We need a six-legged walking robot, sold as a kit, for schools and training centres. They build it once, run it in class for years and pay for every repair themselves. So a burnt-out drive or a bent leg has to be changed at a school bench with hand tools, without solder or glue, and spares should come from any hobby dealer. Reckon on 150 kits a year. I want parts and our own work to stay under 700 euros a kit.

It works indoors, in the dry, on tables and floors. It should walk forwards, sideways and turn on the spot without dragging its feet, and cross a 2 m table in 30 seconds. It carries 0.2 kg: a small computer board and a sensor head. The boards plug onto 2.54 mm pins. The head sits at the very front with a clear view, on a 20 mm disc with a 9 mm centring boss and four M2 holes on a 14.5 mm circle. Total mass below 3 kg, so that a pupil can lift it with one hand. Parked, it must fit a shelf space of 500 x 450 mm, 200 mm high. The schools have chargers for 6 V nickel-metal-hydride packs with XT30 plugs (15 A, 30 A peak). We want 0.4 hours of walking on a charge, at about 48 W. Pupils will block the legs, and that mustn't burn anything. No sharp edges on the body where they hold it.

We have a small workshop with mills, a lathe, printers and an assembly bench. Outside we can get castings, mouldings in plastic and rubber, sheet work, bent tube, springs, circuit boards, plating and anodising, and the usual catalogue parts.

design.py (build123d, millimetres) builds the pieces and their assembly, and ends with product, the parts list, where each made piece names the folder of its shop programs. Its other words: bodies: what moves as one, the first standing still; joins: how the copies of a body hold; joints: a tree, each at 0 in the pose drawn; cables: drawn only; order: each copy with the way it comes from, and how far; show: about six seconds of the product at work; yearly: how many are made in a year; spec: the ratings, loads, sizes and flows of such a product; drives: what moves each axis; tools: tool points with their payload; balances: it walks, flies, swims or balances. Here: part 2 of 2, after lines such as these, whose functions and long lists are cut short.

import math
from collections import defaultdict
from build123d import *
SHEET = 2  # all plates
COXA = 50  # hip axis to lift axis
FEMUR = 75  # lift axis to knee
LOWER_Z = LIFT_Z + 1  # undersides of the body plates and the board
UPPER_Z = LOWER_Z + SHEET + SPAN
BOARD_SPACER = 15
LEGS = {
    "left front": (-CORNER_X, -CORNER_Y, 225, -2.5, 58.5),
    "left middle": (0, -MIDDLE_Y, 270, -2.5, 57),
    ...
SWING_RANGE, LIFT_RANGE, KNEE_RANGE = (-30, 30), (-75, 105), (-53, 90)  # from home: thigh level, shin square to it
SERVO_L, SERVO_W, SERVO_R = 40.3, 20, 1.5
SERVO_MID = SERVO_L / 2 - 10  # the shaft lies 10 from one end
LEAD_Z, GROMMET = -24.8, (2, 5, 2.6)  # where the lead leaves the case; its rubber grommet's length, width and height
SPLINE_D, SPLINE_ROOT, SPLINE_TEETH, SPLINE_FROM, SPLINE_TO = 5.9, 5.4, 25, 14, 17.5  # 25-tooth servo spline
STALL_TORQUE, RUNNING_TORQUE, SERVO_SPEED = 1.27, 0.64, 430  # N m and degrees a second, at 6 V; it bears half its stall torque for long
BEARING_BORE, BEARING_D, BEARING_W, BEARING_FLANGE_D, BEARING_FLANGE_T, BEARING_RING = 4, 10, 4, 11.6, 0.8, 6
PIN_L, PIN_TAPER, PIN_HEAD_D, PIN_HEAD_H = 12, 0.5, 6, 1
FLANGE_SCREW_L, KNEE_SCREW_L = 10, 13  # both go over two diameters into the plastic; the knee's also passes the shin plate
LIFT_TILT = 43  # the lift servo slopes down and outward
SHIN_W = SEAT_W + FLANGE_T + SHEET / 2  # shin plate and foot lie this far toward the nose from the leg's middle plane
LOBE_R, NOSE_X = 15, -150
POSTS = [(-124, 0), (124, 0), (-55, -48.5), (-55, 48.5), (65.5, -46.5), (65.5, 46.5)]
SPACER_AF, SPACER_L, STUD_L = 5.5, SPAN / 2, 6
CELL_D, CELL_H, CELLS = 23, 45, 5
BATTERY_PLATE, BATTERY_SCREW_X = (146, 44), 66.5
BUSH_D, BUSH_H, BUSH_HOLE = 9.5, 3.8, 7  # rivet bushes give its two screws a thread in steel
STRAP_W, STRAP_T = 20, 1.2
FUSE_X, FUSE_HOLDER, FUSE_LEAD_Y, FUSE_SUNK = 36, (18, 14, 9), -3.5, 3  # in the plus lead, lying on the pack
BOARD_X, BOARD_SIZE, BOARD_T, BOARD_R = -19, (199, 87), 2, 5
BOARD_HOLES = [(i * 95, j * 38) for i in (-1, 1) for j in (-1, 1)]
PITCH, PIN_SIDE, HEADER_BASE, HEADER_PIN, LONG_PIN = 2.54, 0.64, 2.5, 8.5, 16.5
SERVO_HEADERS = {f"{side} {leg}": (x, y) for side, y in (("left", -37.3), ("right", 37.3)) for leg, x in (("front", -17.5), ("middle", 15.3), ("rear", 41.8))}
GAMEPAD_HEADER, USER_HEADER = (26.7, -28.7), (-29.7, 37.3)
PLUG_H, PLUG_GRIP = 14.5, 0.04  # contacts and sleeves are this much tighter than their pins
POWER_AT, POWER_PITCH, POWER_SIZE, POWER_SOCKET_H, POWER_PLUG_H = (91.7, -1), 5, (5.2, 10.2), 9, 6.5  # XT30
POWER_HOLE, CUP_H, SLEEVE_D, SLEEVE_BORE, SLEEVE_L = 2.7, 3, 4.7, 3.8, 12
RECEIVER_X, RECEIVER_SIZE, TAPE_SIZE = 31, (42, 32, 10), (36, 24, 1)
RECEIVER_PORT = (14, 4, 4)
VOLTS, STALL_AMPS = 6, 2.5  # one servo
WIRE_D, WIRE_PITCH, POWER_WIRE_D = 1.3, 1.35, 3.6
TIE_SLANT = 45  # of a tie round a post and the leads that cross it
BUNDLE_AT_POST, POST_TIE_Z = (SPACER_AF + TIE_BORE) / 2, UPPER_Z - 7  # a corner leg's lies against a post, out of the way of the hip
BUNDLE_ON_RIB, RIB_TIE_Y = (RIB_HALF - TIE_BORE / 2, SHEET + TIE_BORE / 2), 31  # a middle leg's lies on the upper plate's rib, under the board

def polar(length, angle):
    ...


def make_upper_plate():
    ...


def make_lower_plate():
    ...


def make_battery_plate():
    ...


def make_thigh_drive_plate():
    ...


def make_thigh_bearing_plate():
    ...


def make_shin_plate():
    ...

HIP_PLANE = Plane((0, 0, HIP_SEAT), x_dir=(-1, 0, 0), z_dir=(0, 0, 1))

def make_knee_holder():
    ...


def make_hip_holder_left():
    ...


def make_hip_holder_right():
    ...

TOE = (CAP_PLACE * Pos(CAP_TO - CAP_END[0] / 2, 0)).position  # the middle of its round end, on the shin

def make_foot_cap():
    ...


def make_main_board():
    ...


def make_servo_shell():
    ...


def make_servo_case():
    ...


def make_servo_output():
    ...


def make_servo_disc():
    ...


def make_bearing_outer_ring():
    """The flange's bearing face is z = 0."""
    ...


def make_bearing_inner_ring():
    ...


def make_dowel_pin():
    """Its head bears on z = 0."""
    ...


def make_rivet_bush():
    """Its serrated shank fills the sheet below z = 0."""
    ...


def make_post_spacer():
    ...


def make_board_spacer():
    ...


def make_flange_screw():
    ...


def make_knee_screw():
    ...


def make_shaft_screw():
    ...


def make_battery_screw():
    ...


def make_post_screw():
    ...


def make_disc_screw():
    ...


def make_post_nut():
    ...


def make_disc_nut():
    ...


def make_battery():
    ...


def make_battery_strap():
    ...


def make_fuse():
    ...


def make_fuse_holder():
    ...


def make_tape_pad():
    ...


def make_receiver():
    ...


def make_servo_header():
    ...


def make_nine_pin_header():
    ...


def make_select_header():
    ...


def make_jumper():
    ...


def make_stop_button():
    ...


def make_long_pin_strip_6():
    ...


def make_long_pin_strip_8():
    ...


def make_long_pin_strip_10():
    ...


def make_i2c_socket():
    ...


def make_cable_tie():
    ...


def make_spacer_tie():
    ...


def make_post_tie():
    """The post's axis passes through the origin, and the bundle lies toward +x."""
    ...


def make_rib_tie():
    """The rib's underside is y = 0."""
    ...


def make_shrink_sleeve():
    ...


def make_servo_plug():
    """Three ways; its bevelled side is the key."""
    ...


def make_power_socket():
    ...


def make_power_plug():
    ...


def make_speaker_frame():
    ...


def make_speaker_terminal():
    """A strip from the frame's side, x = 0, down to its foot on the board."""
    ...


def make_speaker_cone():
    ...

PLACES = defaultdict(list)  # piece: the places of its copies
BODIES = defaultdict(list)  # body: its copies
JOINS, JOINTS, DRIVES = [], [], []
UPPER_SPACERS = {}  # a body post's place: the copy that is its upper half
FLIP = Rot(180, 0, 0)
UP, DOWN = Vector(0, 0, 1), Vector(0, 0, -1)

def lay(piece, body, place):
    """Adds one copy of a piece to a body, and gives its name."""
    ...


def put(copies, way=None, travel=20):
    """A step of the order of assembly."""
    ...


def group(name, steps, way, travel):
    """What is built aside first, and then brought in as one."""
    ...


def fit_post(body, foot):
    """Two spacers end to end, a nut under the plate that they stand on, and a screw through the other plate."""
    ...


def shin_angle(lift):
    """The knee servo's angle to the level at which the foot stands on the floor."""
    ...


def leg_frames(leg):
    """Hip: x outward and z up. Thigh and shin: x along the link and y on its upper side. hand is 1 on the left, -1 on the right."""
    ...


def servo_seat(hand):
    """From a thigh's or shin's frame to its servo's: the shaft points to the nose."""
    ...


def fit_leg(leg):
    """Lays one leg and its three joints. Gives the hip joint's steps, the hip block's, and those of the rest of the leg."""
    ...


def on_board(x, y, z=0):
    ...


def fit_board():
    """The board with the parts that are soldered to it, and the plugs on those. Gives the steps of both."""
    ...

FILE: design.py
def fit_robot():
    """Lays everything, and gives the order of assembly."""
    upper, lower = lay("Upper plate", "body", Pos(0, 0, UPPER_Z)), lay("Lower plate", "body", Pos(0, 0, LOWER_Z))
    hips, blocks, legs = zip(*(fit_leg(leg) for leg in LEGS))
    posts, post_screws = zip(*(fit_post("body", Pos(x, y, LOWER_Z + SHEET)) for x, y in POSTS))
    UPPER_SPACERS.update({place: steps[-1]["put"][0] for place, steps in zip(POSTS, posts)})
    frame_ties, riding_ties = zip(*(wire_leg(leg) for leg in LEGS))
    corners = [(BOARD_X + x, y) for x, y in BOARD_HOLES]
    spacers = [lay("Board spacer", "body", Pos(x, y, UPPER_Z + SHEET)) for x, y in corners]
    spacer_nuts = [lay("Post nut", "body", Pos(x, y, UPPER_Z) * FLIP) for x, y in corners]
    board_screws = [lay("Post screw", "body", on_board(x, y)) for x, y in BOARD_HOLES]
    board, plugs = fit_board()
    tape = lay("Tape pad", "body", Pos(RECEIVER_X, 0, UPPER_Z + SHEET))
    receiver = lay("Receiver", "body", Pos(RECEIVER_X, 0, UPPER_Z + SHEET + TAPE_SIZE[2]))
    tray = lay("Battery plate", "body", Pos(0, 0, LOWER_Z - SHEET))
    battery, strap = (lay(piece, "body", Pos(0, 0, LOWER_Z)) for piece in ("Battery", "Battery strap"))
    tray_screws = [lay("Battery screw", "body", Pos(way * BATTERY_SCREW_X, 0, LOWER_Z - SHEET) * FLIP) for way in (-1, 1)]
    bushes = [lay("Rivet bush", "body", Pos(way * BATTERY_SCREW_X, 0, LOWER_Z + SHEET)) for way in (-1, 1)]
    fuse_holder, fuse = (lay(piece, "body", Pos(FUSE_X, 0, LOWER_Z + CELL_H)) for piece in ("Fuse holder", "Fuse"))
    JOINS.extend([[tape, upper, "glue"], [receiver, tape, "glue"], [fuse_holder, battery, "glue"]])
    JOINS.extend([[strap, battery, "tie"], [strap, tray, "tie"]])  # the strap closes on itself by hook and loop
    JOINS.extend([[bush, lower, "press"] for bush in bushes])  # the shank is also flared flush with the sheet
    JOINS.append([fuse, fuse_holder, "press"])  # spring contacts grip its blades
    flat = lambda lists: [step for steps in lists for step in steps]
    tied = lambda ties: [{**put(tie), "in_place": "tied"} for tie in ties]
    return [
        put(upper), *flat(hip["disc"] for hip in hips), put(spacers, UP), put(spacer_nuts, DOWN),
        *flat(blocks),
        *group("lower frame", [put(lower), put(bushes, UP), *(hip["bearing"] for hip in hips), *flat(posts)], DOWN, 90), *post_screws,
        *flat(legs), *tied(frame_ties),
        put(tape, UP), put(receiver, UP), *group("board", board, UP, 20), put(board_screws, UP),
        *group("battery", [put(tray), put(battery, UP), *tied([strap]), put(fuse_holder, UP), put(fuse, (0, 1, 0))], DOWN, 70), put(tray_screws, DOWN),
        *plugs,  # each comes on its lead
        *({**put(sleeve), "in_place": "threaded"} for sleeve in wire_body()), *tied([tie_battery_leads(), *flat(riding_ties)]),
    ]


# ---------------------------------------------------------------- wiring
# Battery rail: 6 V from the pack, 8 A walking and 14 A in all working hard, by a 20 A fuse, two 2.5 mm2 leads, the XT30 and a shunt to the board's inner planes.
#   The controller reads the shunt and starts the servos one by one. It switches the legs off at once at TRIP_AMPS, and after 2 s above 15 A,
#   so pack, plug and fuse never see the 45 A of 18 stalled servos. The fuse is for a short circuit.
# Leg rails: each leg's three servos lie behind a resettable fuse and a switch, which is off while the controller is reset or programmed.
#   The user's servos and boards, and the battery tap, have resettable fuses of their own.
#   The gamepad's stop key opens the legs' switches, and pulling the XT30 cuts all. The stop button latches: one pole opens the line that holds
#   those switches on, and the other keeps the controller in reset, so the legs start again only from the gamepad. The kit has no fan or brake.
# 5 V rail: from a 3 A step-down converter, 0.2 A for the controller, the USB link, the amplifier and the infrared receiver. It reaches no connector.
#   When the pack sags it drops only 0.12 V, so a half-spent pack at the trip (5.75 V less 25 A x 0.04 ohm) leaves the controller 4.6 V.
# 5 V for the user: from that rail through an ideal diode, then 1 A by a resettable fuse to the user boards, and 0.5 A by another to the six sensor ways,
#   the I2C sockets and the tap. A computer that needs more brings its own supply: that diode, and one before the user boards' battery pins,
#   keep it off the robot's rails. The user boards' IOREF and 3.3 V pins meet no rail.
# 3.3 V rail: 0.4 A from a 1 A step-down converter on the battery rail, for the card slot, a fused tap and the gamepad receiver, which the nine-way ribbon reaches.
# Each servo holds its own motor driver and potentiometer. Its lead (white pulse, red plus, black minus; 2.5 A stalled) goes to a 3 A way
#   of its leg's header. Swing, lift, knee: right rear 0 to 2, middle 3 to 5, front 6 to 8; left rear 9 to 11, middle 12 to 14, front 15 to 17.

CABLES = []
LEAD_COLOURS = ("white plastic", "#c8202a plastic", "black plastic")
RED_LEAD = "#d8381f rubber"
RIBBON_COLOURS = ("white", "#a9a9b4", "#9a7fd0", "#3f8fdc", "#3fae78", "#f0d83a", "#f08a2a", "#d8302a", "#7a4630")
PLUG_TOP = HEADER_BASE + PLUG_H
# Each servo's lead is cut to the length of its way before its plug is crimped on, so none has anything to spare but its bows:
#   swing, lift and knee lead: 225, 265 and 350 in front; 230, 275 and 375 in the middle; 220, 275 and 360 at the rear.
# A leg's three leads run together from their plugs, over the board's edge and under it to their tie on the frame (x, y from the middle, z above the board),
TRUNK_ON_BODY = {
    "front": [(-43.5, 43.5, 25), (-53, 47, 14), (-55, 47.5, -1), (-46, 41, -10), (-43, 40.5, -22)],
    "middle": [(8, 42, 27), (14, 50, 14), (15, 48, -1), (7, 42, -11.5)],
    "rear": [(34, 40, 26), (44, 45.5, 14), (49, 47.5, -1), (48, 38, -15), (55, 33, -25), (64, 36, -26)],
}
TIED_TO_POST = {"front": (POSTS[3], 270), "rear": (POSTS[5], 330)}  # the post, and the flat that the bundle crosses; the rear one points it away from the board spacer's stud
# hang in a bow that is 8 or more longer than the hip's widest swing asks,
BOW = {"front": [(-75, 55, -52)], "middle": [(11, 22, -14), (22, 26, -23), (31, 39, -34), (27, 53, -35)], "rear": [(79, 64, -44)]}
# and then pass the hip servo (u, w, z). Three ties ride on the bundle: one at the board's edge and two at the hip.
TIE_AT_BOARD = {"front": 3, "middle": 2, "rear": 2}  # which point of the bundle
TRUNK_ON_HIP = {"front": [(19, -15, 47), (38, -14, 37)], "middle": [(19, -15, 47), (38, -14, 37)], "rear": [(18.5, 15, 48), (38, 4, 38)]}
SWING_LEAD = [(29, 14, 46), (36, 8, 46), (33, 1, 42.5), (24.5, 0, 35.5), (17.5, 0, 22.5)]  # from the first tie; w is toward the trunk's side
LIFT_LEAD = [(8, 14.5, -16), (-15, 15, -15), (-25, 8, -13), (-21, 0.5, -12.8)]  # s, t, w
# The knee lead hangs free from the last tie, in a bight that lies on the lift servo and opens as the thigh goes down:
# it is 170 mm long from there, and the leg at its lowest with the knee folded takes 150
KNEE_LEAD_ON_HIP = [(14, 15, -6), (-8, 14, -2), (-18, 19, -2), (-14, 26, -8)]  # s, t, w
KNEE_LEAD_ON_THIGH = [(34, 8, -17), (54, 16, -18)]  # along, above, w
KNEE_LEAD_ON_SHIN = [(-14, -17.5, -15), (-25, -10, -13), (-21.5, -1.5, -12.8)]  # s, t, w
# The battery's leads arch from their plug round the board's corner, are tied to its spacer, and go down through a window (x, y, z above the board)
TIED_AT = Vector(BOARD_X + BOARD_HOLES[2][0], BOARD_HOLES[2][1] + (SPACER_AF + POWER_WIRE_D) / 2, -BOARD_T - BOARD_SPACER / 2)
PLUS_LEAD = [(86, -12, 40), (102, -29, 15), (92, -32, -5), TIED_AT + DOWN * (POWER_WIRE_D / 2), (63, -32, -12), (57, -28, -17), (54, -8, -28)]
MINUS_LEAD = [(86, -7, 40), (98, -25, 14), (90, -31, -1), TIED_AT + UP * (POWER_WIRE_D / 2), (60, -31, -8), (54, -30, -11), (45, -23, -20), (48, -1, -26)]


def headings(points, first, last):
    inner = [((b - a).normalized() + (c - b).normalized()).normalized() for a, b, c in zip(points, points[1:], points[2:])]
    return [first, *inner, last]


def carried(across, ways):
    """The direction across a flat lead at each of its points, turning no more than the lead does."""
    out = []
    for before, way in zip(ways[:1] + ways, ways):
        across = (across - (before + way) * (across.dot(way) / (1 + before.dot(way)))).normalized()
        out.append(across)
    return out


def wire(d, finish, bodies, points, ways):
    CABLES.append({"d": d, "finish": finish, "through": [[body, [round(v, 2) for v in point], [round(v, 3) for v in way]] for body, point, way in zip(bodies, points, ways)]})


def tie_to_frame(where, hand):
    """Lays the tie that makes a leg's bundle fast. Gives it, and the bundle's place and heading in it."""
    on_side = lambda v: Vector(v.X, -hand * v.Y, v.Z)
    if where in TIED_TO_POST:
        (x, y), flat = TIED_TO_POST[where]
        axis, out = on_side(Vector(x, y, POST_TIE_Z)), on_side(polar(1, flat))
        way = on_side(polar(1, flat + math.copysign(90, x)))
        tie = lay("Post tie", "body", Plane(axis, x_dir=out, z_dir=UP + way * math.tan(math.radians(TIE_SLANT))).location)
        JOINS.append([tie, UPPER_SPACERS[x, -hand * y], "tie"])
        return tie, axis + out * BUNDLE_AT_POST, way
    place = Pos(0, -hand * RIB_TIE_Y, UPPER_Z) * Rot(90, 0, 0)
    tie = lay("Rib tie", "body", place)
    JOINS.append([tie, "Upper plate-1", "tie"])
    return tie, (place * Pos(*BUNDLE_ON_RIB)).position, Vector(0, hand, 0)


def wire_leg(leg):
    """The three servo leads of one leg. Gives its tie on the frame, and those that ride on the bundle."""
    hip, thigh, shin, hand = leg_frames(leg)
    where, coxa = leg.split()[1], f"{leg} hip block"
    on_hip = lambda u, w, z: (hip * Pos(u, -hand * w, z)).position
    in_plane = lambda frame, points: [(frame * Pos(a, b, hand * w)).position for a, b, w in points]
    x, y = SERVO_HEADERS[leg]
    on_body = lambda points: [on_board(x - BOARD_X, -hand * y, z).position for x, y, z in points]
    fast, tied_at, tied_way = tie_to_frame(where, hand)
    trunk = [on_board(x + PITCH / 2, y, PLUG_TOP).position, *on_body(TRUNK_ON_BODY[where]), tied_at, *on_body(BOW[where])]
    bodies = ["body"] * len(trunk) + [coxa] * len(TRUNK_ON_HIP[where])
    trunk += [on_hip(*point) for point in TRUNK_ON_HIP[where]]
    ways = headings(trunk, UP, (on_hip(1, 0, -0.45) - hip.position).normalized())
    ways[len(TRUNK_ON_BODY[where]) + 1] = tied_way
    acrosses = carried(Vector(0, -hand, 0), ways)
    lift = thigh * Rot(0, 0, 180 - LIFT_TILT - LEGS[leg][4]) * Rot(180, 0, 0)
    on_lift = lambda points: [(coxa, p) for p in in_plane(lift, [(s, t, -w) for s, t, w in points])]
    side = math.copysign(1, TRUNK_ON_HIP[where][-2][1])
    branches = [  # the lane in the trunk, how many of its points it takes, the rest of the way, and the servo
        (1, len(trunk) - 1, [(coxa, on_hip(u, side * w, z)) for u, w, z in SWING_LEAD], coxa, hip * HIP_PLANE.location),
        (0, len(trunk), on_lift(LIFT_LEAD), coxa, lift * FLIP * servo_seat(hand)),
        (-1, len(trunk), on_lift(KNEE_LEAD_ON_HIP) + [(f"{leg} thigh", p) for p in in_plane(thigh, KNEE_LEAD_ON_THIGH)]
         + [(f"{leg} shin", p) for p in in_plane(shin, KNEE_LEAD_ON_SHIN)], f"{leg} shin", shin * servo_seat(hand)),
    ]
    for lane, count, rest, carrier, seat in branches:
        pitches = [PITCH] + [WIRE_PITCH] * (count + len(rest))
        points = [p + way.cross(across) * (hand * lane * pitch) for p, way, across, pitch in zip(trunk[:count], ways, acrosses, pitches)]
        points += [p for _, p in rest] + [(seat * Pos(SERVO_MID - SERVO_L / 2 - GROMMET[0], 0, LEAD_Z)).position]
        way = ways[:count - 1] + headings(points[count - 1:], ways[count - 1], Plane(seat).x_dir)
        across = carried(acrosses[0], way)
        across[-1] = Plane(seat).y_dir * math.copysign(1, Plane(seat).y_dir.dot(across[-1]))
        for core, colour in enumerate(LEAD_COLOURS):
            wire(WIRE_D, colour, bodies[:count] + [body for body, _ in rest] + [carrier], [p + a * ((core - 1) * pitch) for p, a, pitch in zip(points, across, pitches)], way)
    heads = ((TIE_AT_BOARD[where], Vector(0, -hand, 0)), (-2, UP), (-1, UP))
    return fast, [lay("Cable tie", bodies[k], Plane(trunk[k], x_dir=head - ways[k] * ways[k].dot(head), z_dir=ways[k]).location) for k, head in heads]


def wire_body():
    """The battery's leads and the gamepad ribbon. Gives the sleeves on the battery plug."""
    sleeves, top, tailward = [], LOWER_Z + CELL_H, Vector(1, 0, 0)
    fuse_in, fuse_out = (Vector(FUSE_X + way * FUSE_HOLDER[0] / 2, FUSE_LEAD_Y, top + FUSE_HOLDER[2] / 2) for way in (-1, 1))
    wire(POWER_WIRE_D, RED_LEAD, ["body"] * 2, [Vector(STRAP_W / 2 + 4, FUSE_LEAD_Y, top), fuse_in], [polar(1, 35).rotate(Axis.X, 90), tailward])
    minus = Vector((CELLS - 1) * CELL_D / 2 + 3, POWER_PITCH / 2, top)
    for pole, colour, route, end, way in ((-1, RED_LEAD, PLUS_LEAD, fuse_out, -tailward), (1, "black rubber", MINUS_LEAD, minus, DOWN)):
        foot = on_board(POWER_AT[0], POWER_AT[1] + pole * POWER_PITCH / 2, POWER_SOCKET_H + POWER_PLUG_H)
        sleeves.append(lay("Shrink sleeve", "body", foot))
        JOINS.append([sleeves[-1], "Power plug-1", "press"])  # shrunk over the solder cup before the plug goes in
        points = [foot.position + UP * z for z in (CUP_H, SLEEVE_L - 2)] + [on_board(x - BOARD_X, y, z).position for x, y, z in route] + [end]
        ways = [UP] + headings(points[1:], UP, way)
        wire(POWER_WIRE_D, colour, ["body"] * len(points), points, ways)
    port = Vector(RECEIVER_X, -RECEIVER_SIZE[1] / 2 - RECEIVER_PORT[1], UPPER_Z + SHEET + TAPE_SIZE[2] + RECEIVER_SIZE[2] / 2)
    arch = [on_board(x - BOARD_X, y, z).position for x, y, z in ((13, -34, 28), (23, -46, 26), (30, -55, 8), (RECEIVER_X, -45, -8))] + [port]
    for k, colour in enumerate(RIBBON_COLOURS):
        points = [on_board(GAMEPAD_HEADER[0] + (k // 3 - 1) * PITCH, GAMEPAD_HEADER[1] + (k % 3 - 1) * PITCH, PLUG_TOP).position]
        points += [p + Vector(1, lean, 0).normalized() * ((k - 4) * WIRE_D) for p, lean in zip(arch, (0.6, 0.6, 0.4, 0.1, 0))]
        wire(WIRE_D, colour + " plastic", ["body"] * len(points), points, headings(points, UP, Vector(0, 1, 0)))
    return sleeves


def tie_battery_leads():
    """A tie round the leads and the board's spacer takes any pull off the plug's solder cups."""
    return lay("Spacer tie", "body", on_board(TIED_AT.X - BOARD_X, TIED_AT.Y - SPACER_AF / 2, TIED_AT.Z) * Rot(0, TIE_SLANT, -90))


ORDER = fit_robot()


# ---------------------------------------------------------------- walking

STRIDE, STEP_HEIGHT = 56, 14
FRAMES, STRIDE_SECONDS = 6, 0.7  # each stride is solved at so many points, so that the planted feet keep their distances within 0.4
RISE, STANCE = 48, {"front": 58, "middle": 41, "rear": 58}  # the body above its resting height, and the feet beyond a hip link at home
LIFT_GUARD = {"front": 92, "middle": 100, "rear": 98}  # the controller raises a thigh no further: beyond, a swung or stretched leg meets board or plate
KNEE_FOLDED = -25  # from here on a middle knee clears the upper plate, and its thigh may rise to the end of its range
TRIPOD = ("left front", "right middle", "left rear")
PAIRS = (("left middle", "right middle"), ("left front", "right rear"), ("right front", "left rear"))


def foot_of(leg):
    """The middle of the cap's round end."""
    _, _, shin, hand = leg_frames(leg)
    return (shin * Pos(TOE.X, TOE.Y, hand * SHIN_W)).position


def reach(leg, forward, up):
    """A leg's three joint values that put its foot so far from its place in the walking stance."""
    x, y, home, _, _ = LEGS[leg]
    return aim(leg, Vector(x - forward, y, foot_of(leg).Z - RISE + up) + polar(COXA + STANCE[leg.split()[1]], home))


def aim(leg, place):
    """A leg's three joint values that put its foot at a place."""
    lift, (hip, _, _, hand) = LEGS[leg][4], leg_frames(leg)
    foot = Plane(hip).to_local_coords(place)
    along = math.sqrt(foot.X**2 + foot.Y**2 - SHIN_W**2)  # in the leg's middle plane, which passes beside the foot
    swing = math.atan2(foot.Y, foot.X) + math.atan2(hand * SHIN_W, along)
    out = along - COXA
    far = math.hypot(out, foot.Z)
    thigh = math.atan2(foot.Z, out) + math.acos((FEMUR**2 + far**2 - TOE.length**2) / (2 * FEMUR * far))
    knee = math.degrees(math.asin((far**2 - FEMUR**2 - TOE.length**2) / (2 * FEMUR * TOE.length)))
    where = leg.split()[1]
    thigh = min(thigh, math.radians(LIFT_RANGE[1] if where == "middle" and knee <= KNEE_FOLDED else LIFT_GUARD[where]))
    lower = math.atan2(foot.Z - FEMUR * math.sin(thigh), out - FEMUR * math.cos(thigh)) - math.atan2(TOE.Y, TOE.X)
    angles = math.degrees(swing), math.degrees(thigh) - lift, math.degrees(lower - thigh) - shin_angle(lift) + lift
    return {f"{leg} {axis}": round(angle, 1) for axis, angle in zip(("swing", "lift", "knee"), angles)}


def gait(forward, up, other_up):
    """One tripod so far forward, and the other as far back."""
    move = {}
    for leg in LEGS:
        move.update(reach(leg, forward, up) if leg in TRIPOD else reach(leg, -forward, other_up))
    return {"move": move, "seconds": round(STRIDE_SECONDS / FRAMES, 2), "steady": True}


def pace(frame):
    """So many frames into the walk: one tripod swings forward in an arch, while the other carries the body along a straight line."""
    phase = math.pi * frame / FRAMES
    up = STEP_HEIGHT * math.cos(phase)
    return gait(STRIDE / math.pi * math.asin(math.sin(phase)), max(up, 0), max(-up, 0))


def stand(rise):
    return {"move": {joint: angle for leg in LEGS for joint, angle in aim(leg, foot_of(leg) + DOWN * rise).items()}, "seconds": 0.1, "steady": True}


STAND_UP = [stand(RISE * k / FRAMES) for k in range(1, FRAMES + 1)]  # on six feet
DRAW_IN = [{"move": {**reach(one, 0, up), **reach(other, 0, up)}, "seconds": 0.25} for one, other in PAIRS for up in (STEP_HEIGHT, 0)]  # on four feet
WALK = [*(pace(frame) for frame in range(4 * FRAMES + 1)), gait(0, 0, 0)]  # on three feet
WAVE = [{"move": {"left front lift": 10, "left front knee": 100}, "seconds": 0.7}, {"move": reach("left front", 0, 0), "seconds": 0.7}]  # on five feet
SHOW = STAND_UP + DRAW_IN + WALK + WAVE


def copies(piece, shape):
    return [place * shape for place in PLACES[piece]]


if __name__ == "__main__":
    assembly = Compound(children=[
        *copies("Upper plate", make_upper_plate()),  # Upper plate
        *copies("Lower plate", make_lower_plate()),  # Lower plate
        *copies("Battery plate", make_battery_plate()),  # Battery plate
        *copies("Thigh drive plate", make_thigh_drive_plate()),  # Thigh drive plate
        *copies("Thigh bearing plate", make_thigh_bearing_plate()),  # Thigh bearing plate
        *copies("Shin plate", make_shin_plate()),  # Shin plate
        *copies("Hip holder left", make_hip_holder_left()),  # Hip holder left
        *copies("Hip holder right", make_hip_holder_right()),  # Hip holder right
        *copies("Knee holder", make_knee_holder()),  # Knee holder
        *copies("Foot cap", make_foot_cap()),  # Foot cap
        *copies("Main board", make_main_board()),  # Main board
        *copies("Servo case", make_servo_case()),  # Servo case
        *copies("Servo shell", make_servo_shell()),  # Servo shell
        *copies("Servo output", make_servo_output()),  # Servo output
        *copies("Servo disc", make_servo_disc()),  # Servo disc
        *copies("Bearing outer ring", make_bearing_outer_ring()),  # Bearing outer ring
        *copies("Bearing inner ring", make_bearing_inner_ring()),  # Bearing inner ring
        *copies("Dowel pin", make_dowel_pin()),  # Dowel pin
        *copies("Rivet bush", make_rivet_bush()),  # Rivet bush
        *copies("Post spacer", make_post_spacer()),  # Post spacer
        *copies("Board spacer", make_board_spacer()),  # Board spacer
        *copies("Flange screw", make_flange_screw()),  # Flange screw
        *copies("Knee screw", make_knee_screw()),  # Knee screw
        *copies("Shaft screw", make_shaft_screw()),  # Shaft screw
        *copies("Disc screw", make_disc_screw()),  # Disc screw
        *copies("Disc nut", make_disc_nut()),  # Disc nut
        *copies("Post screw", make_post_screw()),  # Post screw
        *copies("Post nut", make_post_nut()),  # Post nut
        *copies("Battery screw", make_battery_screw()),  # Battery screw
        *copies("Battery", make_battery()),  # Battery
        *copies("Battery strap", make_battery_strap()),  # Battery strap
        *copies("Fuse holder", make_fuse_holder()),  # Fuse holder
        *copies("Fuse", make_fuse()),  # Fuse
        *copies("Tape pad", make_tape_pad()),  # Tape pad
        *copies("Receiver", make_receiver()),  # Receiver
        *copies("Servo header", make_servo_header()),  # Servo header
        *copies("Nine-pin header", make_nine_pin_header()),  # Nine-pin header
        *copies("Long pin strip 6", make_long_pin_strip_6()),  # Long pin strip 6
        *copies("Long pin strip 8", make_long_pin_strip_8()),  # Long pin strip 8
        *copies("Long pin strip 10", make_long_pin_strip_10()),  # Long pin strip 10
        *copies("I2C socket", make_i2c_socket()),  # I2C socket
        *copies("Cable tie", make_cable_tie()),  # Cable tie
        *copies("Spacer tie", make_spacer_tie()),  # Spacer tie
        *copies("Post tie", make_post_tie()),  # Post tie
        *copies("Rib tie", make_rib_tie()),  # Rib tie
        *copies("Shrink sleeve", make_shrink_sleeve()),  # Shrink sleeve
        *copies("Servo plug", make_servo_plug()),  # Servo plug
        *copies("Power socket", make_power_socket()),  # Power socket
        *copies("Power plug", make_power_plug()),  # Power plug
        *copies("Speaker frame", make_speaker_frame()),  # Speaker frame
        *copies("Speaker cone", make_speaker_cone()),  # Speaker cone
        *copies("Speaker terminal", make_speaker_terminal()),  # Speaker terminal
        *copies("Select header", make_select_header()),  # Select header
        *copies("Jumper", make_jumper()),  # Jumper
        *copies("Stop button", make_stop_button()),  # Stop button
    ])


def thread(male, z0, z1, d=3, pitch=0.5):
    return {"male": male, "d": d, "pitch": pitch, "from": [0, 0, z0], "to": [0, 0, z1]}


def plate(folder):
    return {"folder": folder, "material": "aluminium 5052-H32", "finish": "#2f2f33 anodised"}


def bought(name, material, finish, grams, **more):
    return {"bought": name, "material": material, "finish": finish, "grams": grams, **more}


def tapping_screw(length, grams):
    return bought(f"collar-head tapping screw 2.9x{length}", "cold-heading steel C10C", "zinc steel", grams, threads=[thread(True, 0, -length, 2.9, -1.1)])


SERVO = "standard servo 6 V 2.5 A, 13 kgf cm, 180 deg, metal gears, with 400 mm lead"
BEARING = "flanged ball bearing MF104ZZ 4x10x4"
SPEAKER = "speaker 40 x 40, 50 ohm 1 W, for board mounting"

product = {
    "name": "Six-legged walking robot kit",
    "yearly": 150,
    "pieces": {
        "Upper plate": plate("upper_plate"),
        "Lower plate": plate("lower_plate"),
        "Battery plate": plate("battery_plate"),
        "Thigh drive plate": plate("thigh_drive_plate"),
        "Thigh bearing plate": plate("thigh_bearing_plate"),
        "Shin plate": plate("shin_plate"),
        "Hip holder left": {"folder": "hip_holder_left", "material": "acetal (POM)", "finish": "black plastic"},
        "Hip holder right": {"folder": "hip_holder_right", "material": "acetal (POM)", "finish": "black plastic"},
        "Knee holder": {"folder": "knee_holder", "material": "acetal (POM)", "finish": "black plastic"},
        "Foot cap": {"folder": "foot_cap", "material": "rubber NR", "finish": "black rubber"},
        "Main board": {"folder": "main_board", "material": "FR4", "finish": "black plastic"},  # black solder mask
        "Servo case": bought(SERVO, "PA6-GF30", "black plastic", 50),
        "Servo shell": bought(SERVO, "aluminium 6061-T6", "aluminium", 6),
        "Servo output": bought(SERVO, "brass C360", "brass", 2.7, threads=[thread(False, SPLINE_TO, SPLINE_TO - STUD_L)]),
        "Servo disc": bought("servo disc 20 mm, 25 teeth", "PA6-GF30", "black plastic", 1),
        "Bearing outer ring": bought(BEARING, "bearing steel 100Cr6", "steel", 1.1),
        "Bearing inner ring": bought(BEARING, "bearing steel 100Cr6", "steel", 0.4),
        "Dowel pin": bought(f"headed pin ISO 2341 A {BEARING_BORE}x{PIN_L}, shank f7", "free-cutting steel 11SMnPb30", "steel", 1.4),
        "Rivet bush": bought("serrated rivet bush M4 for 2 mm sheet", "free-cutting steel 11SMnPb30", "zinc steel", 2, threads=[thread(False, -SHEET, BUSH_H, 4, 0.7)]),
        "Post spacer": bought("hexagon spacer M3 x 30, male-female", "free-cutting steel 11SMnPb30", "zinc steel", 6, threads=[thread(True, 0, -STUD_L), thread(False, SPACER_L, SPACER_L - STUD_L - 1.5)]),
        "Board spacer": bought("hexagon spacer M3 x 15, male-female", "free-cutting steel 11SMnPb30", "zinc steel", 3, threads=[thread(True, 0, -STUD_L), thread(False, BOARD_SPACER, BOARD_SPACER - STUD_L - 1.5)]),
        "Flange screw": tapping_screw(FLANGE_SCREW_L, 0.9),
        "Knee screw": tapping_screw(KNEE_SCREW_L, 1),
        # Shaft, disc and post screws, the spacers' studs and the battery screws are ordered with a dry nylon patch on the thread
        "Shaft screw": {"bought": "ISO7045 M3x6", "finish": "#b9a660 steel"},  # yellow passivated
        "Disc screw": {"bought": "ISO4762 M2x8", "finish": "zinc steel"},
        "Disc nut": {"bought": "ISO4032 M2"},
        "Post screw": {"bought": "ISO4762 M3x6", "finish": "zinc steel"},
        "Post nut": {"bought": "ISO4032 M3"},
        "Battery screw": {"bought": "ISO7045 M4x6"},
        "Battery": bought("NiMH battery pack, 5 sub-C cells, 6 V 3700 mAh, 30 A", "steel DC01", "#454b58 plastic", 320),
        "Battery strap": bought("hook-and-loop strap 20 x 200", "fabric", "black fabric", 3),
        "Fuse holder": bought("in-line holder for a mini blade fuse, 32 V 30 A", "PVC", "black plastic", 6),
        "Fuse": bought("mini blade fuse 32 V 20 A", "PA6", "yellow plastic", 0.6),
        "Tape pad": bought("double-sided foam tape pad", "foam", "black foam", 0.3),
        "Receiver": bought("gamepad radio receiver 2.4 GHz, 3.3 V 20 mA", "ABS", "black plastic", 14),
        "Servo header": bought("pin header 3 x 4, 2.54 mm, 3 A a pin", "brass C260", "black plastic", 0.8),
        "Nine-pin header": bought("pin header 3 x 3, 2.54 mm, 3 A a pin", "brass C260", "black plastic", 0.6),
        **{f"Long pin strip {n}": bought(f"long pin header 1 x {n}, 2.54 mm", "brass C260", "nickel", n / 10) for n in (6, 8, 10)},
        "I2C socket": bought("Grove socket, 4 ways, 2 mm, upright", "brass C260", "white plastic", 0.4),
        "Cable tie": bought("cable tie 2.5 x 100, cut short", "PA6", "black plastic", 0.1),
        "Spacer tie": bought("cable tie 2.5 x 100, cut short, long loop", "PA6", "black plastic", 0.2),
        "Post tie": bought("cable tie 2.5 x 100, cut short, round a post", "PA6", "black plastic", 0.2),
        "Rib tie": bought("cable tie 2.5 x 100, cut short, round a rib", "PA6", "black plastic", 0.2),
        "Shrink sleeve": bought("heat-shrink sleeve 6.4 x 12", "PVC", "black rubber", 0.1),
        "Servo plug": bought("servo plug with crimp contacts, 3 ways, 2.54 mm, 3 A", "PA6", "black plastic", 0.4),
        "Power socket": bought("XT30 upright board connector, 15 A, 30 A peak", "brass C260", "yellow plastic", 1),
        "Power plug": bought("XT30 cable plug, 15 A, 30 A peak", "PA6", "yellow plastic", 1),
        "Speaker frame": bought(SPEAKER, "steel DC01", "black plastic", 13),
        "Speaker cone": bought(SPEAKER, "PET", "#d8dade plastic", 1),
        "Speaker terminal": bought(SPEAKER, "brass C260", "nickel", 0.1),
        "Select header": bought("pin header 1 x 3, 2.54 mm", "brass C260", "black plastic", 0.2),
        "Jumper": bought("jumper, 2 ways, 2.54 mm", "PA6", "black plastic", 0.2),
        "Stop button": bought("latching push switch, 2 poles, for board mounting, with red 12 mm cap", "PA6", "#c8202a plastic", 2),
    },
    "bodies": {"body": BODIES["body"], **BODIES},
    "joins": JOINS,
    "joints": JOINTS,
    "drives": DRIVES,  # at the hips the output stands still with the body, and the case turns with the leg
    "balances": True,
    "order": ORDER,
    "tools": [{"on": "Upper plate-1", "at": [NOSE_X, 0, UPPER_Z], "payload_kg": 0.2},
              *({"on": f"Foot cap-{k}", "at": tuple(foot_of(leg)), "payload_kg": 0} for k, leg in enumerate(LEGS, 1))],
    "cables": CABLES,
    "show": SHOW,
    "spec": {"grams": 2700, "volts": VOLTS, "watts": 48, "run_hours": 0.4, "loads": [
        {"on": "Foot cap-2", "newtons": 15, "way": [0, 0, 1]},  # the lone foot of a tripod bears up to half the weight
        *({"joint": f"left middle {axis}", "newton_metres": STALL_TORQUE} for axis in ("swing", "lift", "knee")),
    ]},
}
